**Kick-off: myoelectric prosthetic hand for adults**

Prosthetics workshops build forearm prostheses around our fittings. Many of their clients want a powered hand, steered by the muscles of the stump, and can't afford the ones on offer. We will make one, with its cosmetic glove. Expect 800 a year. The factory cost should stay under 450 dollars a hand, glove included.

**What the wearer needs**
- A grip of 70 N at the fingertips, in the glove, on a 7.4 V battery.
- Room for objects 80 mm across. Closing from fully open takes 1.6 s at most.
- A 2 kg object held between the tips. The grip stays when the current is off.
- Anyone can prise a closed hand open with about 115 N at the tips, without damage.
- The other hand turns the wrist, endlessly, and it stays put under the 2 kg.
- 250,000 full grips, and sideways knocks of 50 N on any digit.

**Size and mass**
- Closed, at most 150 mm from the hand's lower rim to the fingertips, and 65 mm across the palm above the wrist joint, without the glove.
- At most 350 g without the glove and any padding.
- The glove looks like an adult hand, keeps household dirt out, and covers at least 50 mm of the forearm socket. A workshop can change it.

**What it fits**
- The socket ring takes a 45 mm hand base, held by four radial M3 screws at 90 degrees, 4.3 mm above the base's lower rim, through a 3.5 mm wall.
- The battery sits in the socket with its switch: 7.4 V, 6 V when flat, 2.8 A at most. The hand may draw 10.4 W.
- Two skin electrodes in the socket give an open and a close signal.
- Power and signals come through one four-pin M8 plug to IEC 61076-2-104.

Layout, processes and suppliers are open.

The designer's answer:

**What the numbers ask for**

The grip sets the drive. The wearer squeezes briefly and then holds for minutes, so force and holding are separate jobs. The load cases are a 70 N grip, 115 N when the hand is prised open, a 50 N knock from the side, and 2 kg between the tips. With 70 N on each side, the 2 kg needs a friction of only 19.6 / (2 × 70) = 0.14.

**Getting 80 mm of opening from one motor**

1. *Two rigid fingers close against one thumb, and all three move.* A fixed thumb is simpler. But with tips 80 mm from the knuckle, an 80 mm opening then takes a 60 degree swing, which bends the fingers back past upright and strains the glove. With a moving thumb the fingers swing 50 degrees and the thumb 28, and the tips open to 95 mm.

2. *One motor drives the fingers, and a link takes the thumb along.* A motor for each digit would triple the dearest bought part and its gearing, which the cost aim rules out. The link is 2 mm 42CrMo4. Closed, it acts 13.6 mm from the finger axis and 18.7 mm from the thumb's, so the thumb turns 0.73 times as fast as the fingers.

3. *The motor lies across the palm.* Along the palm it would need a bevel pair and a thrust bearing. Across it, all shafts are parallel and stand square to two flat plates. From the wrist plate's rim to the motor cap this takes 59 mm of the 65.

**70 N from a 17 mm motor**

4. *The ratio is 2,707:1.* Three planetary stages of 6:1, a spur pair of 48/18 and a toothed sector of 47/10 make it up. At 7.4 V the motor runs free at about 17,300 rpm, or 38 degrees/s at the fingers; 35 is planned under load. A ratio a fifth higher would take 1.56 s before any load, with nothing left for the glove.

5. *The hand grips with a short pulse of 1.4 A.*
   - Given: (3.96 mN m/A × 1.4 A − 0.41 drag) × 2,707 × 0.62 efficiency = 8.6 N m at the fingers.
   - At the tips: 8.6 / (0.074 + 0.73 × 0.057 m) = 74 N. Glove and padding take an estimated 0.3 N m, which leaves about 70 N.
   - The motor's lasting 0.6 A gives only 3.3 N m, so the controller cuts the pulse after 0.3 s and waits 2 s before the next.

6. *A wrap spring holds the grip.* A self-locking worm would do it with fewer pieces, but it passes less than half the power. In place of the first stage, at 0.9, it would leave a grip of 41 N at best. The spring sits after the first stage, where little of the load is left: 2.03 N m / 96 = 21 N mm at a full grip. At a friction of 0.05 it holds 1.3 × (e^(0.05 × 2π × 11.5) − 1) = 47 N mm.

**Letting go when someone pulls**

7. *A cone clutch in the spur wheel slips at 2.6 N m.* At the finger axis it would have to hold 13.6 N m, five times as much. Three disc springs press with 610 N: 610 × 0.08 × (7.83 / sin 10° + 8.3 mm) = 2.6 N m. A full grip passes 2.03. Prised open, the hand gives at 13.6 / 0.116 = 117 N.

8. *The last gears are alloy steel.* The sector pinion has a 4 mm pitch radius, so a grip loads a tooth with 2.03 / 0.004 = 507 N. The sector is 6.6 mm wide. Its flanks are the train's limit, at an estimated 1,750 MPa, and about 1,980 when the clutch slips. Hardened 42CrMo4 bears only about 1,200 MPa for good, so the sector's hardening has to be specified and its life worked out; if that is too short, the sector must be wider or case-hardened.

9. *A 5 mm steel post in a window of the sector ends the opening.* Up to the clutch's slip it takes 11 N m / 12 mm = 920 N, or about 285 MPa in bending. The pads end the closing.

**A stiff frame from flat stock**

10. *Two 3 mm plates of 7075 stand 22 mm apart.* The turned drive housing spaces them, and two dowels set its angle. Digits and plates are laser-cut, then reamed or milled. A cast frame needs a die that only 800 hands a year pay for, and its bores would still need machining.

11. *The digits are 4 mm 7075 on bronze bushes.* A 50 N knock on the thumb gives 50 × 58 mm / 15 mm³ = about 190 MPa beside its bore, well under the alloy's yield of about 500. A finger takes 50 × 67 mm / 31 mm³ = about 110 MPa beside its tie hole.

**A wrist that turns without end**

12. *A phenolic ring brakes the wrist, pressed by one disc spring of 500 N.* The payload turns it with 19.6 N × 49 mm = 0.96 N m; the nuts are set to slip at 3.

13. *Two spring pins carry the motor current across.* A cable through the joint would wind up. The pins sit in the hollow stud and bear on a gold spot and a gold ring on the control board in the collar.

**Looking like a hand**

14. *A seamless silicone glove goes over three foam fillers.* There is one filler for each part that moves, so only the skin bends at the joints. The finger filler spans all four fingers, and the driven two take the others along. The glove is the only seal, which saves seals at every shaft.

**Making it at 800 a year**
- Laser, then mill or ream: plates, digits, link, cover.
- Turn, with milling or broaching where needed: housing, collar, wrist plate, axles, bushes, carriers.
- Hob: gears, except the ring gear, which is broached. The three planetary stages share nine like planets and two like suns, which makes batches of 7,200 and 1,600.
- Mould: glove, fillers, clear TPU sleeves, ABS motor cap and gear guard. The ABS pieces have even walls, 1.1 and 1.2 mm, and draft.
- Buy: motor, wrapped bush, dowels, disc springs, spring pins, plugs, lead, screws, nuts and clip.

**Wiring**
- A 3 mm four-core lead enters the collar's lid. Its strain relief slides into a slot in the lid's rim, and the collar's bore keeps it there.
- The board has a fuse, and limits the motor's current to 1.4 A closing and 0.75 A opening. A second switch ahead of the motor's bridge and a limit of 1.40 A for the battery aren't in the model yet.
- AWG 26 wires run from the spring pins to a socket in the far plate's foot. The motor's plug goes in from outside, so it comes off without opening the wrist.

**Assembly**
1. Stack mount, ring gear, planets, lock and carriers on the motor; push on the housing and set the clamp screw.
2. Build the clutch, run it in and set it on a gauge.
3. Press the finger bushes, pull on the sleeves, and join fingers, sector hub and link with the tie screw.
4. Fit axles, drive, thumb, fingers and countershaft to the far plate.
5. Close with the near plate. Only then tighten the housing screws, because its dowels set the housing's angle.
6. Fit plug, cover, cap and guard.
7. Build the wrist, set its friction and close the collar.
8. Screw the frame to the wrist plate and plug in the motor.
9. Test the hand, push on the fillers, fix the collar in the socket and roll on the glove.

For service, glove and fillers come off, and four foot screws and one plug free the mechanism.

**Check against the brief**

| Target | Verdict |
|---|---|
| 70 N in the glove | about 70 N at the sleeves' pads at 7.4 V by calculation, with no margin; to be tested. If it falls short, the ratio must rise, which costs speed. A flat battery gives about 69 N before the glove's loss and 66 after it; the buyer has to say if that will do |
| 80 mm objects | 95 mm between the bare pads; foam and glove take some of it, to be tested |
| Closes in 1.6 s | 1.4 s at 7.4 V by calculation, to be tested in the glove; missed on a flat battery, where even the free motor takes 1.61 s. Faster gearing would cost grip, so the buyer has to say whether the 1.6 s may count at 7.4 V |
| 2 kg, held without current | holds by calculation; the friction in the lock and on the glove's skin is to be tested |
| Prised open at about 115 N | 117 N by calculation; depends on the clutch's friction, to be tested |
| Wrist turns endlessly and holds | holds, 3 N m against 0.96; the bare hand turns endlessly, but in the glove the cuff has to slide round on the socket, which is to be tested |
| 250,000 full grips | not shown; the sector's flanks decide, and their life has to be worked out, then tested |
| 50 N side knock | met by calculation, about 190 MPa in the thumb and 110 in a finger, against 500 |
| 150 mm long, 65 mm across | met, 133 and 59 mm |
| 350 g | estimated at 280 to 305 g; to be weighed |
| Glove: 50 mm over the socket, dirt out, changeable | met, 66 mm; dirt to be tested; it rolls off. Its likeness to a hand is to be judged on a first moulding |
| Socket ring, screws, plug, signals | met: 45 mm collar; four M3 x 8 at 90 degrees, 4.3 mm up, with 4.5 mm left past the wall; four-pin M8 plug; two signal cores |
| 10.4 W | missed as drawn: the motor's limit alone lets it reach 7.4 × (1.4 + 0.02) = 10.5 W for a moment, as the motor slows into the grip, though well within the battery's 2.8 A. The controller must also hold the battery's current to 1.40 A, its own 0.02 A included, which makes 7.4 V × 1.40 A = 10.4 W. Holding it costs a cool motor no grip: stalled, its 4.3 ohm take only 1.4² × 4.3 = 8.4 W |
| 450 dollars | not costed; parts and labour have to be priced before release; one motor, shared gears and laser-cut plates serve it |

Weak spots, all still open:
- A blow on the thumb alone reaches the clutch only at an estimated 330 N, while the thumb pivot's flange lifts from about 180 N. The flange and the plate's ear under it must be wider than their 12 mm, unless the buyer rules out such blows.
- On a flat battery a stalled motor may not trip the fuse, so the controller's watchdog must cut it; but a bridge that fails closed ignores the watchdog, and would overheat the motor under foam and glove. So a second switch must be added ahead of the bridge, one that stays closed only while the controller's program pulses it. The pulses end when the program hangs, or when it reads a current that it hasn't asked for; then the switch stays open until the wearer turns the hand off and on. This is to be tested with a shorted bridge before release.
- The glove's fingertips reach about 24 mm past the sleeves, so the outermost tips are only foam. They can't pass on 70 N, and longer digits would cost grip. Whether 70 N at the sleeves' pads is enough is for the buyer to decide.

design.py (build123d, millimetres) builds the pieces and their assembly, and ends with product, the parts list, where each made piece names the folder of its shop programs. Its other words: bodies: what moves as one, the first standing still; joins: how the copies of a body hold; joints: a tree, each at 0 in the pose drawn; holds_by: the pair that keeps a setting, or hand, or load; flexible: thin and springy; stops: copies that meet at the end of a range; loops: pins that close a linkage; couples: gears, screws, belts and cables; cables: drawn only; order: each copy with the way it comes from, and how far; show: about six seconds of the product at work; stands: false if it is held, hung or bolted down; mounted: what a wall, door or bench holds; beside: lies by the product; hosted: borne by the machine named in part_of; part_of: the larger machine; yearly: how many are made in a year; spec: the ratings, loads, sizes and flows of such a product; drives: what moves each axis; tools: tool points with their payload. Part 1 of 3:

FILE: design.py
"""Myoelectric prosthetic hand: two fingers and a thumb on one motor, a friction wrist, and its cosmetic glove."""

import functools
import math
from collections import defaultdict

from build123d import *


# The hand's own frame: origin in the middle of the wrist plate's top face, z toward the fingers, x toward the thumb, y across the palm.
HAND_LEAN = 12
HAND_HEIGHT = 64
WRIST_TURN = 33
GLOVE_AT = (99, 93, 0)

EDGE = 0.3  # lead-in chamfer
RUN = 0.04  # a running fit, off the shaft
SLIP = 0.02  # a locating fit, off the shaft
PRESS = 0.04  # a press fit, on the shaft
BUSH_RUN = RUN + PRESS  # a pressed bush closes in by its interference
BOUGHT_FIT = 0.01  # a bought bush or pin is this much too large for its seat
END_PLAY = 0.05
SHEET_PLAY = 0.25  # end play beside rolled sheet, whose thickness strays by 0.15
GRIP = 0.4  # a soft sleeve is this much too tight
M1_6, M2, M3, M4 = 1.6, 2, 3, 4
M1_6_CLEAR, M2_CLEAR, M3_CLEAR = 1.8, 2.2, 3.4
PITCH = {M1_6: 0.35, M2: 0.4, M3: 0.5, M4: 0.7}
FINE_PITCH = 0.75
WASHER_D, WASHER_T = 7, 0.5  # ISO 10644 M3


def polar(radius, angle, about=(0, 0)):
    return about[0] + radius * math.cos(math.radians(angle)), about[1] + radius * math.sin(math.radians(angle))


def seen_from(origin, point):
    return point[0] - origin[0], point[1] - origin[1]


# Gear train: module, teeth, profile shift
PLANET_MODULE, SUN_TEETH, PLANET_TEETH, SUN_SHIFT = 0.3, 12, 24, 0.3
RING_TEETH = SUN_TEETH + 2 * PLANET_TEETH
SPUR_MODULE, DRIVE_TEETH, WHEEL_TEETH = 0.5, 18, 48
SECTOR_MODULE, PINION_TEETH, SECTOR_TEETH, PINION_SHIFT = 0.8, 10, 47, 0.3
PRESSURE_ANGLE = 20
BACKLASH, FINE_BACKLASH = 0.05, 0.03
PLANET_RATIO, SPUR_RATIO, SECTOR_RATIO = 1 + RING_TEETH / SUN_TEETH, WHEEL_TEETH / DRIVE_TEETH, SECTOR_TEETH / PINION_TEETH
SUN_TIP = PLANET_MODULE * (SUN_TEETH + 2 + 2 * SUN_SHIFT)
PLANET_TIP = PLANET_MODULE * (PLANET_TEETH + 2 - 2 * SUN_SHIFT)
RING_TIP = PLANET_MODULE * (RING_TEETH - 2)  # cut back, to clear the planets' roots
DRIVE_TIP = SPUR_MODULE * (DRIVE_TEETH + 2)
WHEEL_TIP = SPUR_MODULE * (WHEEL_TEETH + 2)
PINION_TIP = 10  # cut back, for a land of 0.3
SECTOR_TIP = SECTOR_MODULE * (SECTOR_TEETH + 2 - 2 * PINION_SHIFT)

# Axes across the palm, as (x, z): drive, countershaft and finger pivot lie on one line
TRAIN_ANGLE = 114
DRIVE = (0, 25)
COUNTER = polar(SPUR_MODULE * (DRIVE_TEETH + WHEEL_TEETH) / 2, TRAIN_ANGLE, DRIVE)
KNUCKLE = polar(SECTOR_MODULE * (PINION_TEETH + SECTOR_TEETH) / 2, TRAIN_ANGLE, COUNTER)
THUMB_PIVOT = (29, 55)
FINGER_CRANK = (9.5, 10)
THUMB_CRANK = (-9.5, -18.5)
LINK_TOP = (KNUCKLE[0] + FINGER_CRANK[0], KNUCKLE[1] + FINGER_CRANK[1])
LINK_FOOT = (THUMB_PIVOT[0] + THUMB_CRANK[0], THUMB_PIVOT[1] + THUMB_CRANK[1])
CLOSING, OPENING = -0.9, 49  # the fingers' travel, from the pads touching to 95 mm between them
STOP_ARM, STOP_ANGLE = 12, 299
STOP = polar(STOP_ARM, STOP_ANGLE, KNUCKLE)

# Side plates. An outline is a list of (x, y, radius) that its edge runs round, counter-clockwise; a negative radius is hollow.
PLATE_T = 3
PLATE_GAP = 22
NEAR_OUT = -7
NEAR_IN = NEAR_OUT + PLATE_T
FAR_IN = NEAR_IN + PLATE_GAP
FAR_OUT = FAR_IN + PLATE_T
NEAR_HALF, FAR_HALF, EAR_R = 19.5, 9.5, 5.2
WIRE_WAY = 4
NEAR_OUTLINE = [(-NEAR_HALF, 0, 0), (NEAR_HALF, 0, 0), (0.5, 31.3, 19), (0.5, 61.5, -10), (*KNUCKLE, EAR_R), (-25.5, 54.5, -6)]
FAR_OUTLINE = [(-FAR_HALF, 0, 0), (-WIRE_WAY / 2, 0, 0), (0, 5, -WIRE_WAY / 2), (WIRE_WAY / 2, 0, 0), (FAR_HALF, 0, 0), (13.5, 8, -4), (*DRIVE, 15.5),
               (28, 27, -12), (*THUMB_PIVOT, 6), (8, 82, -25.5), (*KNUCKLE, EAR_R), (*DRIVE, 15.5), (-13.5, 8, -4)]
FOOT_Z, NEAR_FOOT_X, FAR_FOOT_X = 4.3, 14.5, 6
NEAR_FEET = [(side * NEAR_FOOT_X, FOOT_Z) for side in (-1, 1)]
FAR_FEET = [(side * FAR_FOOT_X, FOOT_Z) for side in (-1, 1)]
SPIGOT_D, SPIGOT_L = 5, 2.8  # axle and stop post in the plates
JOURNAL_D, SHAFT_BUSH_D, SHAFT_BUSH_L, SHAFT_BUSH_SEAT = 4, 9, 2.5, 2.2  # the countershaft's plain bearings
DOWEL_D, DOWEL_L, DOWEL_IN = 2, 6, 3.5  # ISO 8734; two centre the near plate on the housing
DOWELS = [polar(12, angle) for angle in (30, 270)]

# Cover and the plug that is keyed in it
COVER_D, COVER_T = 27, 2
COVER_SCREWS = [polar(11.5, angle) for angle in (90, 210, 330)]
SLOT_L, SLOT_W, SLOT_R, SLOT_ANGLE, SLOT_PLAY = 5.8, 3.2, 0.5, 35, 0.3
PLUG_D, PLUG_FLANGE_D, PLUG_FLANGE_T, PLUG_STUB_L = 10, 12, 1, 3.5
PILOT_BORE, PILOT_D, PILOT_L, PILOT_SEAT = 3, 4.5, 3, 4  # the drive pinion's wrapped bush

# Reverse lock, between the first and the second planetary stage: a wrap spring in a ring, between the dogs of driver and follower.
# It holds more than the clutch passes back.
LOCK_D, LOCK_L, LOCK_LIP_D, LOCK_LIP = 12, 4.7, 11.5, 0.35  # the lips keep the tangs within reach of both dogs
SPRING_WIRE, SPRING_TURNS, SPRING_PITCH, TANG_BEND, TANG_L = 0.3, 11.5, 0.315, 0.6, 1.2
SPRING_R = (LOCK_D - SPRING_WIRE) / 2
SPRING_OVERSIZE = 1.2  # free, it is this much larger than the ring
DOG_D, DOG_BORE, DOG_L, DOG_FILLET, FOLLOWER_HUB_D = 10.6, 6.8, 4.6, 1, 6
FOLLOWER_SINK_D = 5.4  # keeps the follower's spline off the motor pinion
DOG_PLAY = 70  # degrees of room on each side of the idle tang, which the coil's tolerance moves

# Planetary reducer: three like stages in one ring gear. Each Y is a piece's near face, from the near plate to the motor.
PLANETS, PLANET_W, PLANET_BORE = 3, 1.8, 3
PLANET_PINS = [polar(PLANET_MODULE * (SUN_TEETH + PLANET_TEETH) / 2, 360 * k / PLANETS) for k in range(PLANETS)]
CARRIER_D, CARRIER_T, OUTPUT_T, DRIVE_HEX, DRIVE_PINION_W = 14.6, 1, 1.5, 6, 4.4
RING_GEAR_D, MOUNT_D, MOUNT_FLOOR = 21, 19, 1.3
STAGE_L = PLANET_W + 2 * END_PLAY
SUN_W = PLANET_W + END_PLAY + CARRIER_T
DRIVE_PINION_Y = NEAR_IN + 2 * END_PLAY
OUTPUT_Y = DRIVE_PINION_Y + DRIVE_PINION_W
RING_GEAR_Y = OUTPUT_Y + OUTPUT_T
CARRIER_Y = RING_GEAR_Y + STAGE_L
LOCK_Y = CARRIER_Y + CARRIER_T + STAGE_L
DRIVER_Y = LOCK_Y + LOCK_L + END_PLAY
MOUNT_Y = DRIVER_Y + CARRIER_T + STAGE_L
RING_GEAR_L, MOUNT_L = FAR_OUT - 2 * END_PLAY - RING_GEAR_Y, FAR_OUT - END_PLAY - MOUNT_Y  # the cap keeps both in
FOLLOWER_L = DOG_L + CARRIER_T
PLANET_Y = [y - END_PLAY - PLANET_W for y in (MOUNT_Y, LOCK_Y, CARRIER_Y)]  # first, second and third stage

# Motor, a coreless one of size 1717, and the housing
MOTOR_FACE = MOUNT_Y + MOUNT_FLOOR
MOTOR_D, MOTOR_L, MOTOR_BOSS_D, MOTOR_BOSS_L, MOTOR_SHAFT_D, MOTOR_SHAFT_L = 17, 17, 6, 1, 1.5, 4.3
MOTOR_SCREWS, MOTOR_THREAD, MOTOR_SINK_D = [(0, side * 5) for side in (-1, 1)], 2.2, 3.2
MOTOR_TABS, MOTOR_TAB_L = [(-1.5, -5), (1.5, -5)], 1.5
MOTOR_PINION_W = PLANET_W + 0.2
HOUSING_D, HOUSING_SCREW_R, HOUSING_THREAD, COVER_THREAD = 30, 13.2, 6.5, 4.8
HOUSING_SCREWS = [polar(HOUSING_SCREW_R, TRAIN_ANGLE + turn) for turn in (60, 180, 300)]
CLAMP_ANGLE, CLAMP_Y, CLAMP_HOLE, CLAMP_L = 19, 15.9, 2.05, 6  # the screw keys the ring gear, and its tip clamps the motor mount in it
WHEEL_ROOM_D, WHEEL_ROOM, CLUTCH_ROOM_D, OUTPUT_ROOM_D = 26, 4.4, 17, 17
CAP_D, CAP_L, CAP_WALL, CAP_R, CAP_DRAFT = 20.4, 14.7, 1.2, 3, 1
CAP_FLANGE_D, CAP_FLANGE_T, CAP_EAR_R, CAP_ANGLE = 22, 1.5, 2.5, 24
CAP_SCREWS = [polar(HOUSING_SCREW_R, CAP_ANGLE + turn) for turn in (0, 180)]
CAP_SLOT_W, CAP_SLOT_H, CAP_SLOT_IN = 5, 4, 6

# Countershaft and slip clutch: the wheel sits on a cone, under three disc springs in series.
# The clutch is run in, then set on a gauge to slip at 2.6 N m: it holds a full grip, and gives when the hand is forced open.
SHAFT_NEAR = NEAR_IN - SHAFT_BUSH_SEAT + SHAFT_BUSH_L
SHAFT_FAR = FAR_IN + SHAFT_BUSH_SEAT - SHAFT_BUSH_L
PINION_Y, PINION_W, SHAFT_D, SHAFT_HEX, SHAFT_PLAY, JOURNAL_L = 5.8, 7.5, 5.4, 4.5, 0.15, 2.3
KEY_PLAY = 0.05
CONE_D, CONE_ANGLE, CONE_L, CLUTCH_THREAD_D, CLUTCH_FLATS = 16, 10, 1.9, 8, 7
CLUTCH_BOSS_D, CLUTCH_BOSS_H, CLUTCH_DISC_D, CLUTCH_DISC_T = 6.2, 0.2, 18, 0.5
WHEEL_W, WHEEL_WEB, WHEEL_RECESS_D = 3.4, 2.2, 18.6
CLUTCH_SPRINGS, CLUTCH_SPRING = 3, (16, 8.2, 0.7, 0.83)  # DIN 2093: outside, bore, thickness, height as set
CLUTCH_NUT_AF, THIN_NUT_T = 10, 2
WHEEL_Y = SHAFT_NEAR + CLUTCH_BOSS_H + WHEEL_W  # its far face
CLUTCH_SPRING_Y = WHEEL_Y - WHEEL_W + WHEEL_WEB + CLUTCH_DISC_T

# Guard on the plates' back edges, over wheel and sector: its outer face as (x, y) and as (x, z)
GUARD_RIM, GUARD_BASE, GUARD_CREST, GUARD_TOP, GUARD_WALL, GUARD_R = -NEAR_HALF, -21.2, -26.6, 55.5, 1.1, 2.5
GUARD_ACROSS = [(GUARD_RIM - 1, NEAR_IN - 1.2), (GUARD_CREST, 5.5), (GUARD_CREST, 14.5), (GUARD_BASE, FAR_IN + 1.2)]
GUARD_ALONG = [(GUARD_BASE, 20), (GUARD_BASE, 30), (GUARD_CREST, 39), (GUARD_CREST, 50), (GUARD_BASE, 73)]
GUARD_SCREWS, GUARD_BOSS_D, GUARD_WELL_D, GUARD_DRAFT = (0.8, 9), 6.4, 4.4, 1.5  # their y

# Fingers, about their pivot
FINGER_T, FINGER_SPACING = 4, 16.5
FINGER_Y = [(NEAR_IN + FAR_IN + FINGER_T + side * FINGER_SPACING) / 2 for side in (-1, 1)]  # their far faces
FINGER_OUTLINE = [(0, 0, 6), (8.6, 3.8, 2), (14, 13, 3), (21.6, 17, -5), (29, 29.3, -5), (45, 40.8, -5), (58.2, 51.3, 2.4), (43.4, 48.7, 3), (18.6, 35, 3)]
FINGER_SLEEVE_OUTLINE = [(0, 0, 7.4), (9.5, 3.8, 2.5), (14, 13, 4.6), (21.6, 17, -3.4), (29, 29.3, -3.4), (45, 40.8, -3.4), (61.2, 51.6, 4.2), (43.4, 48.7, 4.6), (18.6, 35, 4.6)]
FINGER_SLEEVE_W, FINGER_SLEEVE_R, FINGER_MOUTH, FINGER_MOUTH_ANGLE, FINGER_SLEEVE_HOLE = 8, 1.5, 7, 60, 8
FINGER_FLUTE = [(4.8, 13.8), (18.3, 35), (42.7, 49)]
FINGER_FLUTE_W, FINGER_FLUTE_DEEP = 2.6, 0.5
TIE_HOLE = 3.05  # reamed, so that the tie screw clocks fingers and sector
AXLE_D, AXLE_THREAD = 7, 7
BUSH_D, BUSH_FLANGE_D, BUSH_FLANGE_T, FINGER_BUSH_L = 9, 11, 0.5, 8

# Sector hub between the fingers; z runs from the far finger to the near one
HUB_D, HUB_L = 12, FINGER_SPACING - FINGER_T
SECTOR_Z, SECTOR_W, SECTOR_GAPS = 0.4, 6.6, (31.5, 39.5)  # the tooth gaps in which it ends
SECTOR_BACK = 8.5  # its back corner is cut off here, to clear the guard when the pads are squeezed
RELIEF_Z, RELIEF_AT = 2.2, 6.4  # the web steps back for the far finger's sleeve
CRANK_BOSS_D, CRANK_JOURNAL_D = 7, 6
STOP_D, STOP_BASE_D, STOP_NOSE_L, STOP_PLAY, STOP_THREAD = 5, 11, SECTOR_W + 0.5, 0.3, 6.8
STOP_BASE_L = FAR_IN - (FINGER_Y[1] - FINGER_T - SECTOR_Z) - 0.5
WEB_RIM = 0.2
WINDOW_FROM, WINDOW_TO = STOP_ANGLE - OPENING + math.degrees(STOP_PLAY / 2 / STOP_ARM), STOP_ANGLE + 2

# Thumb, about its pivot
THUMB_T = 4
THUMB_Y = sum(FINGER_Y) / 2  # its far face; the thumb stands midway between the fingers
THUMB_OUTLINE = [(*THUMB_CRANK, 4.3), (-7, -13.5, 6), (5.5, 9, 10), (21, 32, 5), (23.4, 47.5, 2), (22.6, 45.5, 2), (10, 36, -10.4), (-8.5, 29.5, -22.3), (0, 0, 5.8), (-12, -15, 3)]
THUMB_SLEEVE_OUTLINE = [(0, 0, 7.8), (5.5, 9, 11.6), (21, 32, 6.6), (23.8, 53.2, 3.4), (22.6, 45.5, 3.8), (10, 36, -8.8), (-8.5, 29.5, -20.7)]
THUMB_SLEEVE_W, THUMB_SLEEVE_R, THUMB_MOUTH_R, THUMB_STEP_R, THUMB_STEP = 12, 2.5, 9.5, 12.5, 1.2
BOSS_D, BOSS_TOP_D, BOSS_RIM, BOSS_H = 11.5, 6.5, 1, 2.8
# The pivot stands on its flange, which an M4 screw draws to the far plate with 5 kN.
THUMB_SPIGOT_D, THUMB_FLANGE_D, THUMB_FLANGE_T, THUMB_THREAD, THUMB_STUD_L, BOSS_RELIEF = 6, 12, 1.5, 12, 3, 1
THUMB_JOURNAL_L = FAR_IN - THUMB_FLANGE_T - THUMB_Y + THUMB_T + SHEET_PLAY
THUMB_HUB_L = FAR_IN - THUMB_FLANGE_T - END_PLAY - THUMB_Y  # the bush runs on to the flange

# Link, about its upper eye
LINK_T = 2
LINK_Y = THUMB_Y - THUMB_T - 2 * END_PLAY  # its far face
CRANK_BOSS_L = FINGER_Y[1] - FINGER_T - LINK_Y - SHEET_PLAY
LINK_EYE = seen_from(LINK_TOP, LINK_FOOT)
LINK_OUTLINE = [(0, 0, 4.8), (-2.5, -19, -13.5), (31.5, -9, 21.5), (*LINK_EYE, 4), (30.5, -31.5, 3.7), (33.5, 1, -22.7), (1, -3.5, 8)]
LINK_PIN_D, LINK_PIN_HEAD_D, LINK_PIN_HEAD_H, LINK_PIN_TAIL = 4, 6, 1.5, 1.2
CLIP_BORE, CLIP_D, CLIP_T = 3.2, 7, 0.6  # DIN 6799
LINK_PIN_GRIP = THUMB_Y - LINK_Y + LINK_T + SHEET_PLAY

# Wrist. The nuts are set to slip at 3 N m, three times what the payload turns it with.
WRIST_D, WRIST_T = 46, 2.5
LUG_W, LUG_T, LUG_H = 10, 5, 8.5
STUD_D, STUD_L, STUD_FLAT, STUD_BORE, STUD_WAY = 10, 9, 4.5, 7.2, 6.4
FRICTION_D, FRICTION_T = 45.6, 1.2
FRICTION_BORE, COLLAR_SPIGOT_D, COLLAR_SPIGOT_H = 38, 37.8, 0.9  # it bears near the rim only
COLLAR_D, COLLAR_H = 45, 12.5  # for a 45 mm socket ring
COLLAR_BORE, COLLAR_WEB = 34, 1.8
COLLAR_TOP = -WRIST_T - FRICTION_T
COLLAR_Z = COLLAR_TOP - COLLAR_H
SOCKET_SCREWS, SOCKET_SCREW_Z, SOCKET_WALL = 4, 4.3, 3.5
KEYED_WASHER_D, KEYED_WASHER_T, WASHER_HUB_D, WASHER_HUB_L = 21, 1.5, 12.5, 1.5
WRIST_SPRING = (20, 10.2, 0.8, 1.1)  # DIN 2093 B: outside, bore, thickness, height as set
WRIST_NUT_AF = 12
WEB_Z = COLLAR_TOP + COLLAR_SPIGOT_H - COLLAR_WEB
FLATS_END = WEB_Z + COLLAR_WEB
WRIST_SPRING_Z = WEB_Z - KEYED_WASHER_T
WRIST_NUT_Z = WRIST_SPRING_Z - WRIST_SPRING[3]

# In the collar, turned with it: lid, board, slip ring and lead
LID_D, LID_T, LID_PLAY, LID_THREAD, LID_SINK_D = 43, 2, 0.1, 5.5, 4.5
LID_SCREWS = [polar(18.8, angle) for angle in (105, 225, 345)]
BOARD_D, BOARD_T, BOARD_POST_D, BOARD_POST_H, BOARD_NOTCH_R = 33, 1, 5, 1, 4.5
TIP_ROOM_W, TIP_ROOM_DEEP, TIP_ROOM_R = 4, 2.5, 1  # notches in the board for the socket screws when they are run home
BOARD_SCREWS = [polar(13, angle) for angle in (30, 210)]
BOARD_Z = COLLAR_Z + LID_T + BOARD_POST_H
LEAD_D, LEAD_R, LEAD_ANGLE, CORE_D = 3, 13.2, 168, 0.8
LEAD_AT = polar(LEAD_R, LEAD_ANGLE)
GROMMET_HOLE, GROMMET_PANEL, GROMMET_D, GROMMET_LIP, GROMMET_SEAT_D = 5, 1.5, 7.5, 1.5, 8
SOCKET_R, SOCKET_ANGLE, SOCKET_SIZE, SOCKET_RIM = 11.8, 110, (4.5, 6.6, 1.5), 0.5  # Pico-EZmate, 4 ways
# Slip ring: two spring pins in the stud bear on a gold spot and a gold ring on the board, so the lid goes on and off at any angle
ROTOR_L, CONTACT_D, CONTACT_L, CONTACT_TIP_D, CONTACT_GRIP = 8, 1.5, 7, 1, 0.05
CONTACTS = [(0, 0), (2.2, 0)]
MOTOR_SOCKET, MOTOR_PLUG, MOTOR_PLUG_IN, MOTOR_PITCH, PLUG_GRIP = (3.8, 5.3, 9.6), (2.8, 4.2, 6), 3, 1.25, 0.03
LEAD_PLUG_AT, LEAD_PLUG_TURN, LEAD_PLUG_D, LEAD_PLUG_L = (20, -120), -68, 10, 36  # M8 cable plug

# Glove, about the middle of its cuff; its palm faces -x. Across the palm its digits follow the hand's, and its edge clears the motor cap
# The cuff goes over the forearm socket.
GLOVE_WALL, GLOVE_ARM_WALL, GLOVE_THINS = 1.0, 1.5, (90, 140)  # the wall thins between these heights
# z, palm x, back x, thumb side y, little finger side y, fullness
GLOVE_ARM = [(0, -35, 35, -35, 35, 2), (29, -33, 33, -34, 35, 2), (57, -29, 33, -32, 34, 2), (84, -34, 32, -37, 35, 2), (110, -27, 37, -45, 43, 2.5), (145, -7, 41, -36, 48, 3)]
# palm x, back x, y, z between and beside the fingers
GLOVE_KNUCKLES = [(-11, 16, -26, 164), (-10, 31, -7, 169), (0, 37, 13, 170), (4, 38, 32, 166), (9, 34, 47, 158)]
# ring, place on it and shift of the points that form the ball of the thumb and the web between thumb and forefinger
GLOVE_MOUNDS = [(3, 10, (-1, 12, 0)), (4, 9, (-2, 15, 0)), (4, 10, (-8, 28, 0)), (4, 11, (-3, 7, 0)), (5, 9, (-3, 14, 0)), (5, 10, (-15, 23, 3)), (5, 11, (-21, 17, 5)), (5, 0, (-21, 5, 3))]
# x, y, z, depth, width along each digit
GLOVE_THUMB = [(-40, -10, 132, 41, 38), (-54, -8, 150, 22, 28), (-64, -7, 166, 27, 25), (-68, -7, 180, 25, 24), (-69, -7, 190, 16, 17)]
GLOVE_FINGERS = [
    [(-2, -17, 184, 28, 19), (-3, -17, 198, 28, 19), (-11, -17, 218, 22, 19), (-19, -18, 235, 21, 18), (-25, -18, 245, 14, 14)],
    [(16, 3, 189, 26, 19), (11, 3, 203, 25, 19), (2, 3, 222, 23, 19), (-8, 3, 236, 21, 18), (-15, 3, 246, 14, 14)],
    [(23, 23, 184, 24, 18), (21, 24, 197, 23, 18), (9, 24, 212, 22, 18), (0, 24, 224, 20, 18), (-7, 24, 233, 14, 13)],
    [(22, 42, 175, 22, 16), (20, 43, 186, 21, 16), (13, 44, 198, 20, 16), (6, 44, 208, 18, 16), (0, 44, 215, 13, 12)]]
NAIL_L, NAIL_W, NAIL_RISE = 12, 10, 0.3

# Inner hand: three fillers of integral-skin foam in the glove, one for each part that moves, so that only the skin bends at the joints
GLOVE_SEAT = 82  # the wrist plate's height in the glove when it is worn
PALM_TOP, FINGERS_FROM = 56, 69  # above the wrist plate
# The palm filler's room, round the wrist and then round the frame in widening steps: height and outline, about the hand's own origin
PALM_ROOMS = [(-WRIST_T, [(0, 0, (WRIST_D - GRIP) / 2), (10, 19, 6), (-10, 19, 6)]),
              (10, [(-14, -3.5, 7), (14, -3.5, 7), (12, 19, 6), (-16, 18, 6)]),
              (29, [(-14, -3.5, 7), (14, -3.5, 7), (25, 3, 3), (25, 19, 4), (-16, 19, 6), (-21, 11, 7)]),
              (40, [(15, -5, 3), (80, -5, 3), (80, 12, 3), (45, 18, -3), (33, 20, 4), (15, 20, 4)])]
CAP_ROOM, KNUCKLE_ROOM, KNUCKLE_ROOM_Y = 24, 12, 10  # for motor cap and wires; for link and tie screw
# Sockets for the sleeves, whose bends they follow when worn: (x, z) of their ends in the glove, and their lean
FINGER_SOCKETS, FINGER_LEAN, THUMB_SOCKET, THUMB_LEAN = [(-12, 222), (3, 222)], 17, (-68, 183), 24
SOCKET_DEPTH, SOCKET_SHARE, THUMB_FILLER_L = 11, 0.8, 29  # narrower than the sleeve, so that the foam grips it

# Turned pieces: (diameter, length) of each step along z
PLUG_STEPS = [(PILOT_BORE - SLIP, PLUG_STUB_L), (PLUG_D - SLIP, PLATE_T - PLUG_FLANGE_T), (PLUG_FLANGE_D - SLOT_PLAY, PLUG_FLANGE_T)]
HOUSING_STEPS = [(HOUSING_D, PLATE_GAP)]
HOUSING_BORE = [(RING_GEAR_D, FAR_IN - RING_GEAR_Y), (OUTPUT_ROOM_D, RING_GEAR_Y - NEAR_IN)]
RING_TEETH_L = MOUNT_Y - RING_GEAR_Y
RING_GEAR_STEPS = [(RING_GEAR_D - SLIP, RING_GEAR_L)]
RING_GEAR_BORE = [(MOUNT_D, RING_GEAR_L - RING_TEETH_L), (RING_TIP, RING_TEETH_L)]
MOUNT_STEPS = [(MOUNT_D - SLIP, MOUNT_L)]
MOUNT_BORE = [(MOTOR_D + 0.2, MOUNT_L - MOUNT_FLOOR), (MOTOR_BOSS_D, MOUNT_FLOOR)]
LOCK_RING_STEPS = [(PLANET_MODULE * (RING_TEETH + 2 - 2 * SUN_SHIFT), LOCK_L)]
DRIVE_PINION_STEPS = [(DRIVE_TIP, DRIVE_PINION_W)]
WHEEL_STEPS = [(WHEEL_TIP, WHEEL_W)]
CLUTCH_STUD_L = PINION_Y - SHAFT_NEAR - CLUTCH_BOSS_H - CONE_L
SHAFT_HEX_L = PINION_Y - SHAFT_NEAR
PINION_SHAFT_STEPS = [(JOURNAL_D - BUSH_RUN, JOURNAL_L + SHAFT_PLAY), (SHAFT_D, SHAFT_FAR - SHAFT_PLAY - PINION_Y - PINION_W), (PINION_TIP, PINION_W), (SHAFT_D, SHAFT_HEX_L),
                      (JOURNAL_D - BUSH_RUN, JOURNAL_L)]
PINION_Z = JOURNAL_L + SHAFT_FAR - PINION_Y - PINION_W
SHAFT_BUSH_STEPS = [(SHAFT_BUSH_D + PRESS, SHAFT_BUSH_L)]
STOP_STEPS = [(SPIGOT_D - SLIP, SPIGOT_L), (STOP_BASE_D, STOP_BASE_L), (STOP_D, STOP_NOSE_L)]
AXLE_STEPS = [(SPIGOT_D - SLIP, SPIGOT_L), (AXLE_D - BUSH_RUN, PLATE_GAP), (SPIGOT_D - SLIP, SPIGOT_L)]
FINGER_BUSH_STEPS = [(BUSH_FLANGE_D, BUSH_FLANGE_T), (BUSH_D + PRESS, FINGER_BUSH_L)]
THUMB_BUSH_STEPS = [(BUSH_FLANGE_D, THUMB_HUB_L), (BUSH_D + PRESS, THUMB_T + SHEET_PLAY - END_PLAY)]
THUMB_PIVOT_STEPS = [(THUMB_SPIGOT_D - SLIP, SPIGOT_L), (THUMB_FLANGE_D, THUMB_FLANGE_T), (AXLE_D - BUSH_RUN, THUMB_JOURNAL_L), (M3, THUMB_STUD_L)]
LINK_PIN_STEPS = [(LINK_PIN_HEAD_D, LINK_PIN_HEAD_H), (LINK_PIN_D - RUN, LINK_PIN_GRIP + CLIP_T + END_PLAY + LINK_PIN_TAIL)]
KEYED_WASHER_STEPS = [(KEYED_WASHER_D, KEYED_WASHER_T), (WASHER_HUB_D - RUN, WASHER_HUB_L)]
COLLAR_STEPS = [(COLLAR_D, COLLAR_H), (COLLAR_SPIGOT_D, COLLAR_SPIGOT_H)]
COLLAR_BORES = [(LID_D, LID_T), (COLLAR_BORE, WEB_Z - COLLAR_Z - LID_T), (WASHER_HUB_D, COLLAR_WEB)]
WRIST_STEPS = [(STUD_D, STUD_L), (WRIST_D, WRIST_T)]
WRIST_BORE = [(STUD_BORE, ROTOR_L), (STUD_WAY, STUD_L + WRIST_T - ROTOR_L)]
ROTOR_STEPS = [(STUD_BORE + 2 * PRESS, ROTOR_L)]

UP = (Align.CENTER, Align.CENTER, Align.MIN)
DOWN = (Align.CENTER, Align.CENTER, Align.MAX)


def length(steps):
    return sum(step for _, step in steps)


def contour(steps, bore=False, blind=False, edge=EDGE):
    """(r, z) along a stepped shaft or bore from z = 0, with a chamfer on each corner that stands out."""
    way, points, z = 1 if bore else -1, [], 0
    beyond = [steps[0][0] + 4 * way, *(d for d, _ in steps), 0 if blind else steps[-1][0] + 4 * way]
    for k, (d, step) in enumerate(steps):
        low, high = (max(min(edge, (other - d) * way / 6, step / 4), 0) for other in (beyond[k], beyond[k + 2]))
        points += [(d / 2 + way * low, z), (d / 2, z + low)] if low else [(d / 2, z)]
        z += step
        points += [(d / 2, z - high), (d / 2 + way * high, z)] if high else [(d / 2, z)]
    return points


def square_ended(steps):
    """The same contour, without a chamfer at its upper end."""
    return [*contour(steps)[:-2], (steps[-1][0] / 2, length(steps))]


def half_section(points):
    """What lies between a contour and the z axis, to be revolved."""
    with BuildSketch(Plane.XZ) as sketch:
        Polygon((0, points[0][1]), *points, (0, points[-1][1]), align=None)
    return sketch.sketch


def outline(circles):
    """The face whose edge runs round these circles like a belt."""
    runs = []
    for (x0, y0, r0), (x1, y1, r1) in zip(circles, [*circles[1:], circles[0]]):
        normal = math.degrees(math.atan2(y1 - y0, x1 - x0) - math.acos((r0 - r1) / math.hypot(x1 - x0, y1 - y0)))
        runs.append((polar(r0, normal, (x0, y0)), polar(r1, normal, (x1, y1))))
    with BuildSketch() as sketch:
        with BuildLine():
            for k, (start, end) in enumerate(runs):
                run = Line(start, end)
                if circles[(k + 1) % len(circles)][2]:
                    TangentArc(end, runs[(k + 1) % len(runs)][0], tangent=run % 1)
        make_face()
    return sketch.sketch


def seat(d, long, edge=EDGE):
    """The room of a through bore from z = 0, with a lead-in at each end."""
    return half_section(contour([(d, long)], bore=True, edge=edge))


def gear(module, teeth, shift=0, backlash=BACKLASH, above=1, below=1.25):
    """An involute spur gear with a tooth on +x; with a negative backlash, the hole of an inner gear or a spline."""
    pressure, pitch = math.radians(PRESSURE_ANGLE), module * teeth / 2
    base, root, tip = pitch * math.cos(pressure), pitch + module * (shift - below), pitch + module * (shift + above)
    involute = lambda a: math.tan(a) - a
    thick = (module * (math.pi / 2 + 2 * shift * math.tan(pressure)) - backlash) / (2 * pitch) + involute(pressure)
    half = lambda r: math.degrees(thick - involute(math.acos(min(base / r, 1))))
    foot = max(base, root)
    radii = (foot, (foot + tip) / 2, tip)
    with BuildSketch() as sketch:
        with BuildLine():
            for k in range(teeth):
                middle, following = 360 * k / teeth, 360 * (k + 1) / teeth
                for side in (-1, 1):
                    ThreePointArc(*(polar(r, middle + side * half(r)) for r in radii))
                    if root < base:
                        Line(polar(root, middle + side * half(root)), polar(base, middle + side * half(base)))
                RadiusArc(polar(tip, middle - half(tip)), polar(tip, middle + half(tip)), -tip)
                RadiusArc(polar(root, middle + half(root)), polar(root, following - half(root)), -root)
        make_face()
    return sketch.sketch


def at_drive(point):
    return DRIVE[0] + point[0], DRIVE[1] + point[1]


def bush_seat():
    """The room for a countershaft bush, from z = 0 inward."""
    with BuildPart() as room:
        revolve(half_section(contour([(SHAFT_BUSH_D, SHAFT_BUSH_SEAT)], bore=True, blind=True)))
    return room.part


def make_near_plate():
    """Its inner face is at z = 0."""
    with BuildPart() as plate:
        extrude(outline(NEAR_OUTLINE), PLATE_T, dir=(0, 0, 1))
        with Locations(Location((*KNUCKLE, 0), (180, 0, 0))):
            CounterSinkHole(SPIGOT_D / 2, SPIGOT_D / 2 + EDGE, counter_sink_angle=90)
        with Locations((*DRIVE, PLATE_T)):  # for the plug
            CounterBoreHole(PLUG_D / 2, PLUG_FLANGE_D / 2, PLUG_FLANGE_T)
        with Locations(COUNTER):
            add(bush_seat(), mode=Mode.SUBTRACT)
        with Locations(*map(at_drive, DOWELS)):
            Hole((DOWEL_D + BOUGHT_FIT + SLIP) / 2)
        with Locations(*NEAR_FEET):
            Hole(M3 / 2)
        with Locations(at_drive(COVER_SCREWS[0])):
            Hole(M2 / 2)
        with Locations(*map(at_drive, COVER_SCREWS[1:])):
            Hole(M2_CLEAR / 2)
    return plate.part


def make_far_plate():
    """Its outer face is at z = 0."""
    with BuildPart() as plate:
        extrude(outline(FAR_OUTLINE), PLATE_T, dir=(0, 0, 1))
        with Locations(Plane.XY.offset(PLATE_T)):
            with Locations(KNUCKLE, STOP):
                CounterSinkHole(SPIGOT_D / 2, SPIGOT_D / 2 + EDGE, counter_sink_angle=90)
            with Locations(THUMB_PIVOT):
                CounterSinkHole(THUMB_SPIGOT_D / 2, THUMB_SPIGOT_D / 2 + EDGE, counter_sink_angle=90)
            with Locations(DRIVE):
                CounterSinkHole(RING_GEAR_D / 2, RING_GEAR_D / 2 + EDGE, counter_sink_angle=90)
                with Locations(*HOUSING_SCREWS):
                    Hole(M2_CLEAR / 2)
                with Locations(*CAP_SCREWS):
                    Hole(M2 / 2)
            with Locations(Location((*COUNTER, 0), (180, 0, 0))):
                add(bush_seat(), mode=Mode.SUBTRACT)
                Hole(SPIGOT_D / 2)  # to push the bush out
            with Locations(*FAR_FEET):
                Hole(M3_CLEAR / 2)
    return plate.part


def cover_slot():
    with BuildSketch() as sketch:
        RectangleRounded(SLOT_L, SLOT_W, SLOT_R, rotation=SLOT_ANGLE)
    return sketch.sketch


def make_cover():
    with BuildPart() as cover:
        Cylinder(COVER_D / 2, COVER_T, align=UP)
        extrude(cover_slot(), COVER_T, mode=Mode.SUBTRACT)
        with Locations(*COVER_SCREWS):
            Hole(M2_CLEAR / 2)
    return cover.part


def plug_tang():
    with BuildSketch() as sketch:
        RectangleRounded(SLOT_L - SLOT_PLAY, SLOT_W - SLOT_PLAY, SLOT_R)
    return sketch.sketch


def make_bearing_plug():
    """The drive pinion runs on its stub; its tang in the cover's slot keeps it from turning."""
    with BuildPart() as plug:
        revolve(half_section(square_ended(PLUG_STEPS)))
        extrude(Plane.XY.offset(length(PLUG_STEPS)) * plug_tang(), COVER_T)
    return plug.part


def clamp_plane(z):
    """On the axis of a piece of the drive, facing the clamp screw."""
    return Plane((0, 0, z), z_dir=polar(1, CLAMP_ANGLE))


def make_drive_housing():
    """Holds the ring gear, and spaces the plates; z runs from the far plate to the near one."""
    with BuildPart() as housing:
        revolve(half_section(contour(HOUSING_STEPS)))
        revolve(half_section(contour(HOUSING_BORE, bore=True)), mode=Mode.SUBTRACT)
        with Locations((*seen_from(DRIVE, COUNTER), PLATE_GAP)):  # room for the wheel, the clutch and the pinion
            CounterBoreHole(CLUTCH_ROOM_D / 2, WHEEL_ROOM_D / 2, WHEEL_ROOM)
        with Locations(*HOUSING_SCREWS):
            Cylinder(M2 / 2, HOUSING_THREAD, align=UP, mode=Mode.SUBTRACT)
        with Locations(*[(*at, PLATE_GAP) for at in COVER_SCREWS[1:]]):
            Cylinder(M2 / 2, COVER_THREAD, align=DOWN, mode=Mode.SUBTRACT)
        with Locations(*[(*at, PLATE_GAP) for at in DOWELS]):
            Cylinder(DOWEL_D / 2, DOWEL_IN + 1, align=DOWN, mode=Mode.SUBTRACT)
        with Locations(clamp_plane(FAR_IN - CLAMP_Y), *(Plane((0, 0, FAR_IN - y), z_dir=(-1, 0, 0)) for y in GUARD_SCREWS)):
            Cylinder(M2 / 2, HOUSING_D, align=UP, mode=Mode.SUBTRACT)
    return housing.part


def ring_gaps():
    """The hole of the ring gear, with a tooth gap on +x."""
    return gear(PLANET_MODULE, RING_TEETH, -SUN_SHIFT, -FINE_BACKLASH, above=1.25, below=1 - SUN_SHIFT)


def make_ring_gear():
    """It is also the pilot between housing and far plate; z runs from the far end to the near one."""
    with BuildPart() as ring:
        revolve(half_section(contour(RING_GEAR_STEPS)))
        revolve(half_section(contour(RING_GEAR_BORE, bore=True, edge=EDGE / 2)), mode=Mode.SUBTRACT)
        extrude(ring_gaps(), RING_GEAR_L, dir=(0, 0, 1), mode=Mode.SUBTRACT)
        with Locations(clamp_plane(RING_GEAR_Y + RING_GEAR_L - CLAMP_Y)):
            Cylinder(CLAMP_HOLE / 2, RING_GEAR_D, align=UP, mode=Mode.SUBTRACT)
    return ring.part


def make_motor_mount():
    """A cup in the ring gear's far end; the first planets run on its floor."""
    with BuildPart() as mount:
        revolve(half_section(contour(MOUNT_STEPS, edge=EDGE / 2)))
        revolve(half_section(contour(MOUNT_BORE, bore=True, edge=EDGE / 2)), mode=Mode.SUBTRACT)
        with Locations(*((*at, MOUNT_L) for at in MOTOR_SCREWS)):
            CounterSinkHole(M1_6_CLEAR / 2, MOTOR_SINK_D / 2, MOUNT_FLOOR, 90)
    return mount.part


def sun_teeth():
    return gear(PLANET_MODULE, SUN_TEETH, SUN_SHIFT, FINE_BACKLASH)


def sun_spline():
    """A sun's own teeth key it in its carrier, with a tooth gap toward each planet."""
    return Rot(0, 0, 180 / SUN_TEETH) * gear(PLANET_MODULE, SUN_TEETH, SUN_SHIFT, -SLIP, above=1.1, below=1.1)


def make_motor_pinion():
    with BuildPart() as pinion:
        extrude(sun_teeth(), MOTOR_PINION_W, dir=(0, 0, 1))
        Hole((MOTOR_SHAFT_D + END_PLAY) / 2)
    return pinion.part


def make_sun():
    with BuildPart() as sun:
        extrude(sun_teeth(), SUN_W, dir=(0, 0, 1))
    return sun.part


def make_planet():
    with BuildPart() as planet:
        extrude(gear(PLANET_MODULE, PLANET_TEETH, -SUN_SHIFT, FINE_BACKLASH), PLANET_W, dir=(0, 0, 1))
        revolve(seat(PLANET_BORE, PLANET_W, EDGE / 2), mode=Mode.SUBTRACT)
    return planet.part


def carrier(thick):
    """A plate on z = 0, with the planets' pins under it."""
    with BuildPart() as part:
        Cylinder(CARRIER_D / 2, thick, align=UP)
        with Locations(*PLANET_PINS):
            Cylinder((PLANET_BORE - RUN) / 2, PLANET_W, align=DOWN)
    return part.part


def make_carrier():
    with BuildPart() as part:
        add(carrier(CARRIER_T))
        extrude(sun_spline(), CARRIER_T, dir=(0, 0, 1), mode=Mode.SUBTRACT)
    return part.part


def hexagon(across_flats):
    with BuildSketch() as sketch:
        RegularPolygon(across_flats / 2, 6, major_radius=False)
    return sketch.sketch


def make_output_carrier():
    with BuildPart() as part:
        add(carrier(OUTPUT_T))
        extrude(hexagon(DRIVE_HEX), OUTPUT_T, mode=Mode.SUBTRACT)
    return part.part


def make_lock_ring():
    """Splined outside, so that the ring gear's teeth hold it."""
    with BuildPart() as ring:
        extrude(gear(PLANET_MODULE, RING_TEETH, -SUN_SHIFT, FINE_BACKLASH), LOCK_L, dir=(0, 0, 1))
        revolve(half_section(contour(LOCK_RING_STEPS)), mode=Mode.INTERSECT)
        revolve(seat(LOCK_LIP_D, LOCK_L, EDGE / 2), mode=Mode.SUBTRACT)
        with Locations((0, 0, LOCK_L / 2)):
            Cylinder(LOCK_D / 2, LOCK_L - 2 * LOCK_LIP, mode=Mode.SUBTRACT)
    return ring.part


def dog(side):
    """What lies on this side of the tangs; one face is at the tang that closes the hand, the other stands back by the play."""
    face = side * (SPRING_WIRE / 2 + END_PLAY) - TANG_BEND
    with BuildSketch() as sketch:
        Circle(DOG_D / 2)
        for turn in (0, -side * DOG_PLAY):
            with Locations(Rot(0, 0, turn) * Pos(0, face - side * DOG_D / 2)):
                Rectangle(2 * DOG_D, DOG_D, mode=Mode.SUBTRACT)
    return sketch.sketch


def make_lock_driver():
    """The first stage's carrier; its dog pushes a tang so that the spring winds down and slips."""
    with BuildPart() as driver:
        add(carrier(CARRIER_T))
        extrude(Plane.XY.offset(CARRIER_T) * dog(1), DOG_L, dir=(0, 0, 1))
        with Locations((0, 0, CARRIER_T + DOG_L)):  # it pilots on the follower's hub
            CounterBoreHole(FOLLOWER_HUB_D / 2, DOG_BORE / 2, DOG_L)
    return driver.part


def make_lock_spring():
    """A close coil with a tang bent inward at each end."""
    with BuildPart() as spring:
        with BuildLine() as wire:
            coil = Helix(SPRING_PITCH, SPRING_TURNS * SPRING_PITCH, SPRING_R)
            for end, outward in ((coil @ 0, -(coil % 0)), (coil @ 1, coil % 1)):
                inward = Vector(-end.X, -end.Y).normalized()
                knee = TangentArc(end, end + (outward + inward) * TANG_BEND, tangent=outward)
                Line(knee @ 1, knee @ 1 + inward * TANG_L)
        path = wire.wire()
        with BuildSketch(Plane(path @ 0, z_dir=path % 0)):
            Circle(SPRING_WIRE / 2)
        sweep(path=path)
    return spring.part


def follower_section():
    with BuildSketch() as sketch:
        add(dog(-1))
        Circle((FOLLOWER_HUB_D - RUN) / 2)
        fillet(sketch.vertices().filter_by(lambda v: v.Y < -SPRING_WIRE).sort_by_distance((0, 0, 0))[:2], DOG_FILLET)
    return sketch.sketch


def make_lock_follower():
    """Carries the second sun; its dog pushes a tang so that the spring swells and jams."""
    with BuildPart() as follower:
        extrude(follower_section(), DOG_L, dir=(0, 0, -1))
        Cylinder((FOLLOWER_HUB_D - RUN) / 2, FOLLOWER_L, align=DOWN)
        extrude(sun_spline(), FOLLOWER_L, dir=(0, 0, -1), mode=Mode.SUBTRACT)
        with Locations((0, 0, -FOLLOWER_L)):
            Cone(FOLLOWER_SINK_D / 2, 0, FOLLOWER_SINK_D / 2, align=UP, mode=Mode.SUBTRACT)
    return follower.part

def make_drive_pinion():
    """Its hexagon, under z = 0, sits in the output carrier."""
    with BuildPart() as pinion:
        extrude(gear(SPUR_MODULE, DRIVE_TEETH), DRIVE_PINION_W, dir=(0, 0, 1))
        revolve(half_section(contour(DRIVE_PINION_STEPS)), mode=Mode.INTERSECT)
        extrude(hexagon(DRIVE_HEX - KEY_PLAY), -OUTPUT_T)
        revolve(half_section(pilot_seat()), mode=Mode.SUBTRACT)
    return pinion.part


def pilot_seat():
    return [(r, DRIVE_PINION_W - z) for r, z in contour([(PILOT_D - BOUGHT_FIT, PILOT_SEAT)], bore=True, blind=True)][::-1]


def cone_r(depth):
    """The clutch's radius at this depth from its wide end."""
    return CONE_D / 2 - depth * math.tan(math.radians(CONE_ANGLE))


def wheel_bore():
    recess = WHEEL_W - WHEEL_WEB
    return [*contour([(WHEEL_RECESS_D, recess)], bore=True, blind=True), (cone_r(WHEEL_WEB), recess), (cone_r(0), WHEEL_W)]


def make_clutch_wheel():
    with BuildPart() as wheel:
        extrude(gear(SPUR_MODULE, WHEEL_TEETH), WHEEL_W, dir=(0, 0, 1))
        revolve(half_section(contour(WHEEL_STEPS)), mode=Mode.INTERSECT)
        revolve(half_section(wheel_bore()), mode=Mode.SUBTRACT)
    return wheel.part


def clutch_hub_contour():
    wide_end = CLUTCH_STUD_L + CONE_L
    return [*square_ended([(CLUTCH_THREAD_D, CLUTCH_STUD_L)]), (cone_r(CONE_L), CLUTCH_STUD_L), (cone_r(0), wide_end), (CLUTCH_BOSS_D / 2, wide_end), (CLUTCH_BOSS_D / 2, SHAFT_HEX_L)]


def make_clutch_hub():
    with BuildPart() as hub:
        revolve(half_section(clutch_hub_contour()))
        for side in (-1, 1):  # flats that key the clutch disc
            with Locations((side * (CLUTCH_FLATS + CLUTCH_THREAD_D) / 2, 0)):
                Box(CLUTCH_THREAD_D, CLUTCH_THREAD_D, CLUTCH_STUD_L, align=UP, mode=Mode.SUBTRACT)
        extrude(hexagon(SHAFT_HEX), SHAFT_HEX_L, mode=Mode.SUBTRACT)
    return hub.part


def keyed_hole(bore, flats, play):
    with BuildSketch() as sketch:
        Circle((bore + play) / 2)
        Rectangle(flats + play, 2 * bore, mode=Mode.INTERSECT)
    return sketch.sketch


def clutch_disc_hole():
    return keyed_hole(CLUTCH_THREAD_D, CLUTCH_FLATS, SLOT_PLAY)


def make_clutch_disc():
    with BuildPart() as disc:
        Cylinder(CLUTCH_DISC_D / 2, CLUTCH_DISC_T, align=UP)
        extrude(clutch_disc_hole(), CLUTCH_DISC_T, mode=Mode.SUBTRACT)
    return disc.part


def make_pinion_shaft():
    """z runs from the far bearing to the near one."""
    with BuildPart() as shaft:
        revolve(half_section(contour(PINION_SHAFT_STEPS)))
        with BuildSketch(Plane.XY.offset(PINION_Z)):
            Circle(PINION_TIP)
            add(gear(SECTOR_MODULE, PINION_TEETH, PINION_SHIFT), mode=Mode.SUBTRACT)
        extrude(amount=PINION_W, mode=Mode.SUBTRACT)
        with BuildSketch(Plane.XY.offset(PINION_Z + PINION_W)):
            Circle(SHAFT_D)
            add(hexagon(SHAFT_HEX - KEY_PLAY), mode=Mode.SUBTRACT)
        extrude(amount=SHAFT_HEX_L, mode=Mode.SUBTRACT)
    return shaft.part


def sector_blank():
    """The sector's web before its teeth are cut."""
    first, last = (360 * gap / SECTOR_TEETH for gap in SECTOR_GAPS)
    corners = [(*polar(SECTOR_TIP / 2, angle), 0) for angle in (first, last)]
    with BuildSketch() as sketch:
        add(outline([(0, 0, HUB_D / 2 + WEB_RIM), *corners, (*FINGER_CRANK, CRANK_BOSS_D / 2 + WEB_RIM)]))
        with BuildLine():
            RadiusArc(corners[0][:2], corners[1][:2], -SECTOR_TIP / 2)
            Polyline(corners[1][:2], (0, 0), corners[0][:2])
        make_face()
        split(bisect_by=Plane.YZ.offset(-SECTOR_BACK))
    return sketch.sketch


def sector_window():
    """The stop post stands in it, and meets its end when the hand is open."""
    with BuildSketch() as sketch:
        SlotArc(Edge.make_circle(STOP_ARM, start_angle=WINDOW_FROM, end_angle=WINDOW_TO), STOP_D + STOP_PLAY)
    return sketch.sketch


def make_sector_hub():
    with BuildPart() as hub:
        with BuildSketch(Plane.XY.offset(SECTOR_Z)):
            add(sector_blank())
            add(gear(SECTOR_MODULE, SECTOR_TEETH, -PINION_SHIFT), mode=Mode.INTERSECT)
            add(sector_window(), mode=Mode.SUBTRACT)
        extrude(amount=SECTOR_W, dir=(0, 0, 1))
        with Locations(Rot(0, 0, FINGER_MOUTH_ANGLE) * Pos(RELIEF_AT, 0)):
            Box(SECTOR_TIP, SECTOR_TIP, RELIEF_Z, align=(Align.MIN, Align.CENTER, Align.MIN), mode=Mode.SUBTRACT)
        Cylinder(HUB_D / 2, HUB_L, align=UP)
        with Locations(FINGER_CRANK):
            Cylinder(CRANK_BOSS_D / 2, CRANK_BOSS_L, align=UP)
            Cylinder((CRANK_JOURNAL_D - RUN) / 2, HUB_L, align=UP)
            Hole(TIE_HOLE / 2)
        revolve(seat(BUSH_D, HUB_L), mode=Mode.SUBTRACT)
    return hub.part


def make_stop_post():
    with BuildPart() as post:
        revolve(half_section(contour(STOP_STEPS)))
        Cylinder(M3 / 2, STOP_THREAD, align=UP, mode=Mode.SUBTRACT)
    return post.part


def make_finger_axle():
    with BuildPart() as axle:
        revolve(half_section(contour(AXLE_STEPS)))
        with Locations((0, 0, 0), (0, 0, length(AXLE_STEPS))):
            Hole(M3 / 2, AXLE_THREAD)
    return axle.part


def make_finger():
    with BuildPart() as finger:
        extrude(outline(FINGER_OUTLINE), FINGER_T, dir=(0, 0, 1))
        revolve(seat(BUSH_D, FINGER_T), mode=Mode.SUBTRACT)
        with Locations((*FINGER_CRANK, FINGER_T)):
            CounterSinkHole(TIE_HOLE / 2, TIE_HOLE / 2 + EDGE, counter_sink_angle=90)
    return finger.part


def bush(steps, d=AXLE_D, edge=EDGE):
    with BuildPart() as part:
        revolve(half_section(contour(steps)))
        revolve(seat(d, length(steps), edge), mode=Mode.SUBTRACT)
    return part.part


def make_shaft_bush():
    return bush(SHAFT_BUSH_STEPS, JOURNAL_D, EDGE / 3)


def make_finger_bush():
    return bush(FINGER_BUSH_STEPS)


def make_thumb_bush():
    return bush(THUMB_BUSH_STEPS)


def sleeve_room(circles, thick):
    """The room for a digit in its sleeve, about the sleeve's middle plane."""
    with BuildPart() as room:
        extrude(outline([(x, y, r - GRIP / 2) for x, y, r in circles]), (thick - GRIP) / 2, both=True)
    return room.part


def make_finger_sleeve():
    with BuildPart() as sleeve:
        extrude(outline(FINGER_SLEEVE_OUTLINE), FINGER_SLEEVE_W / 2, both=True)
        fillet(sleeve.faces().filter_by(Plane.XY).edges(), FINGER_SLEEVE_R)
        split(bisect_by=Plane(polar(FINGER_MOUTH, FINGER_MOUTH_ANGLE), z_dir=polar(1, FINGER_MOUTH_ANGLE)))
        with BuildSketch(*(Plane.XY.offset(side * FINGER_SLEEVE_W / 2) for side in (-1, 1))):  # a flute along each side
            for a, b in zip(FINGER_FLUTE, FINGER_FLUTE[1:]):
                SlotCenterPoint(((a[0] + b[0]) / 2, (a[1] + b[1]) / 2), b, FINGER_FLUTE_W)
        extrude(amount=FINGER_FLUTE_DEEP, both=True, mode=Mode.SUBTRACT)
        add(sleeve_room(FINGER_OUTLINE, FINGER_T), mode=Mode.SUBTRACT)
        with Locations(FINGER_CRANK):  # the tie screw's head and nut lie in this hole and keep the sleeve on
            Hole(FINGER_SLEEVE_HOLE / 2)
    return sleeve.part


def make_thumb():
    with BuildPart() as thumb:
        extrude(outline(THUMB_OUTLINE), THUMB_T, dir=(0, 0, 1))
        revolve(seat(BUSH_D, THUMB_T), mode=Mode.SUBTRACT)
        with Locations((*THUMB_CRANK, THUMB_T)):
            CounterSinkHole(LINK_PIN_D / 2, LINK_PIN_D / 2 + EDGE, counter_sink_angle=90)
    return thumb.part


def make_thumb_sleeve():
    with BuildPart() as sleeve:
        extrude(outline(THUMB_SLEEVE_OUTLINE), THUMB_SLEEVE_W / 2, both=True)
        fillet(sleeve.faces().filter_by(Plane.XY).edges(), THUMB_SLEEVE_R)
        Hole(THUMB_MOUTH_R)
        with Locations(*((0, 0, side * THUMB_SLEEVE_W / 2) for side in (-1, 1))):  # the mouth steps down toward the boss
            Hole(THUMB_STEP_R, THUMB_STEP)
        add(sleeve_room(THUMB_OUTLINE, THUMB_T), mode=Mode.SUBTRACT)
    return sleeve.part


def make_thumb_pivot():
    with BuildPart() as pivot:
        revolve(half_section(contour(THUMB_PIVOT_STEPS)))
        Cylinder(M4 / 2, THUMB_THREAD, align=UP, mode=Mode.SUBTRACT)
    return pivot.part


def thumb_nut_contour():
    return [(BOSS_D / 2, 0), (BOSS_D / 2, BOSS_RIM), (BOSS_TOP_D / 2, BOSS_H)]


def make_thumb_nut():
    """It only keeps the thumb on its pivot, and is set hand-tight with thread locker."""
    with BuildPart() as nut:
        revolve(half_section(thumb_nut_contour()))
        with Locations(Plane.XY.rotated((180, 0, 0))):
            CounterBoreHole(M3 / 2, M3_CLEAR / 2, BOSS_RELIEF)
    return nut.part


def make_link():
    with BuildPart() as link:
        extrude(outline(LINK_OUTLINE), LINK_T, dir=(0, 0, 1))
        with Locations(Plane.XY.rotated((180, 0, 0))):
            CounterSinkHole(CRANK_JOURNAL_D / 2, CRANK_JOURNAL_D / 2 + EDGE, counter_sink_angle=90)
        with Locations((*LINK_EYE, LINK_T)):
            CounterSinkHole(LINK_PIN_D / 2, LINK_PIN_D / 2 + EDGE, counter_sink_angle=90)
    return link.part


def link_pin_contour():
    return [(LINK_PIN_HEAD_D / 4, 0), (LINK_PIN_HEAD_D / 2, LINK_PIN_HEAD_H / 2), *contour(LINK_PIN_STEPS)[2:]]


def make_link_pin():
    with BuildPart() as pin:
        revolve(half_section(link_pin_contour()))
        with BuildSketch(Plane.XY.offset(LINK_PIN_HEAD_H + LINK_PIN_GRIP)):  # groove for the clip
            Circle(LINK_PIN_D)
            Circle(CLIP_BORE / 2, mode=Mode.SUBTRACT)
        extrude(amount=CLIP_T + END_PLAY, mode=Mode.SUBTRACT)
    return pin.part


def cap_cup(wall):
    """The cap's drafted cup, wall inside its outer face."""
    with BuildPart() as cup:
        Cone(CAP_D / 2 - wall, CAP_D / 2 - wall - (CAP_L - wall) * math.tan(math.radians(CAP_DRAFT)), CAP_L - wall, align=UP)
        fillet(cup.edges().sort_by(Axis.Z)[-1], CAP_R - wall)
    return cup.part


def cap_notch():
    """The motor's wires come in here."""
    with BuildPart() as notch:
        with BuildSketch(Plane.XY.offset(CAP_L - CAP_SLOT_H)), Locations((0, CAP_SLOT_IN)):
            Rectangle(CAP_SLOT_W, CAP_D / 2, align=(Align.CENTER, Align.MIN))
        extrude(amount=CAP_SLOT_H + 1, taper=-3 * CAP_DRAFT)
    return notch.part


def make_motor_cap():
    with BuildPart() as cap:
        add(cap_cup(0))
        with BuildSketch():
            Circle(CAP_FLANGE_D / 2)
            SlotCenterToCenter(2 * HOUSING_SCREW_R, 2 * CAP_EAR_R, rotation=-CAP_ANGLE)
        extrude(amount=CAP_FLANGE_T)
        add(cap_cup(CAP_WALL), mode=Mode.SUBTRACT)
        with Locations(*((x, -y) for x, y in CAP_SCREWS)):
            Hole(M2_CLEAR / 2)
        add(cap_notch(), mode=Mode.SUBTRACT)
    return cap.part


def guard_profile(points, wall):
    with BuildSketch() as sketch:
        Polygon((0, points[0][1]), (0, points[-1][1]), *points[::-1], align=None)
        if wall:
            offset(amount=-wall, kind=Kind.INTERSECTION)
    return sketch.sketch


def guard_body(wall):
    """The guard filled in, wall inside its outer face, and drawn on past its open sides."""
    with BuildPart() as body:
        extrude(guard_profile(GUARD_ACROSS, wall), KNUCKLE[1], dir=(0, 0, 1))
        extrude(Plane.XZ.offset(-FAR_OUT) * guard_profile(GUARD_ALONG, wall), FAR_OUT - NEAR_OUT, dir=(0, -1, 0), mode=Mode.INTERSECT)
        fillet(body.edges().filter_by(lambda e: e.center().X < GUARD_BASE - 1 and e.center().Z < GUARD_TOP), GUARD_R - wall)
    return body.part


def guard_planes():
    """Where its screws enter the housing, facing out."""
    return [Plane((DRIVE[0] - HOUSING_D / 2, y, DRIVE[1]), z_dir=(-1, 0, 0)) for y in GUARD_SCREWS]


def guard_post(d, low, high):
    """A drafted boss or well on a guard screw's axis."""
    with BuildPart() as post:
        with Locations(*(plane.offset(low) for plane in guard_planes())):
            Cone(d / 2, d / 2 + (high - low) * math.tan(math.radians(GUARD_DRAFT)), high - low, align=UP)
    return post.part


def guard_wells():
    return guard_post(GUARD_WELL_D, GUARD_WALL, HOUSING_D / 2) + guard_post(M2_CLEAR, 0, GUARD_WALL)
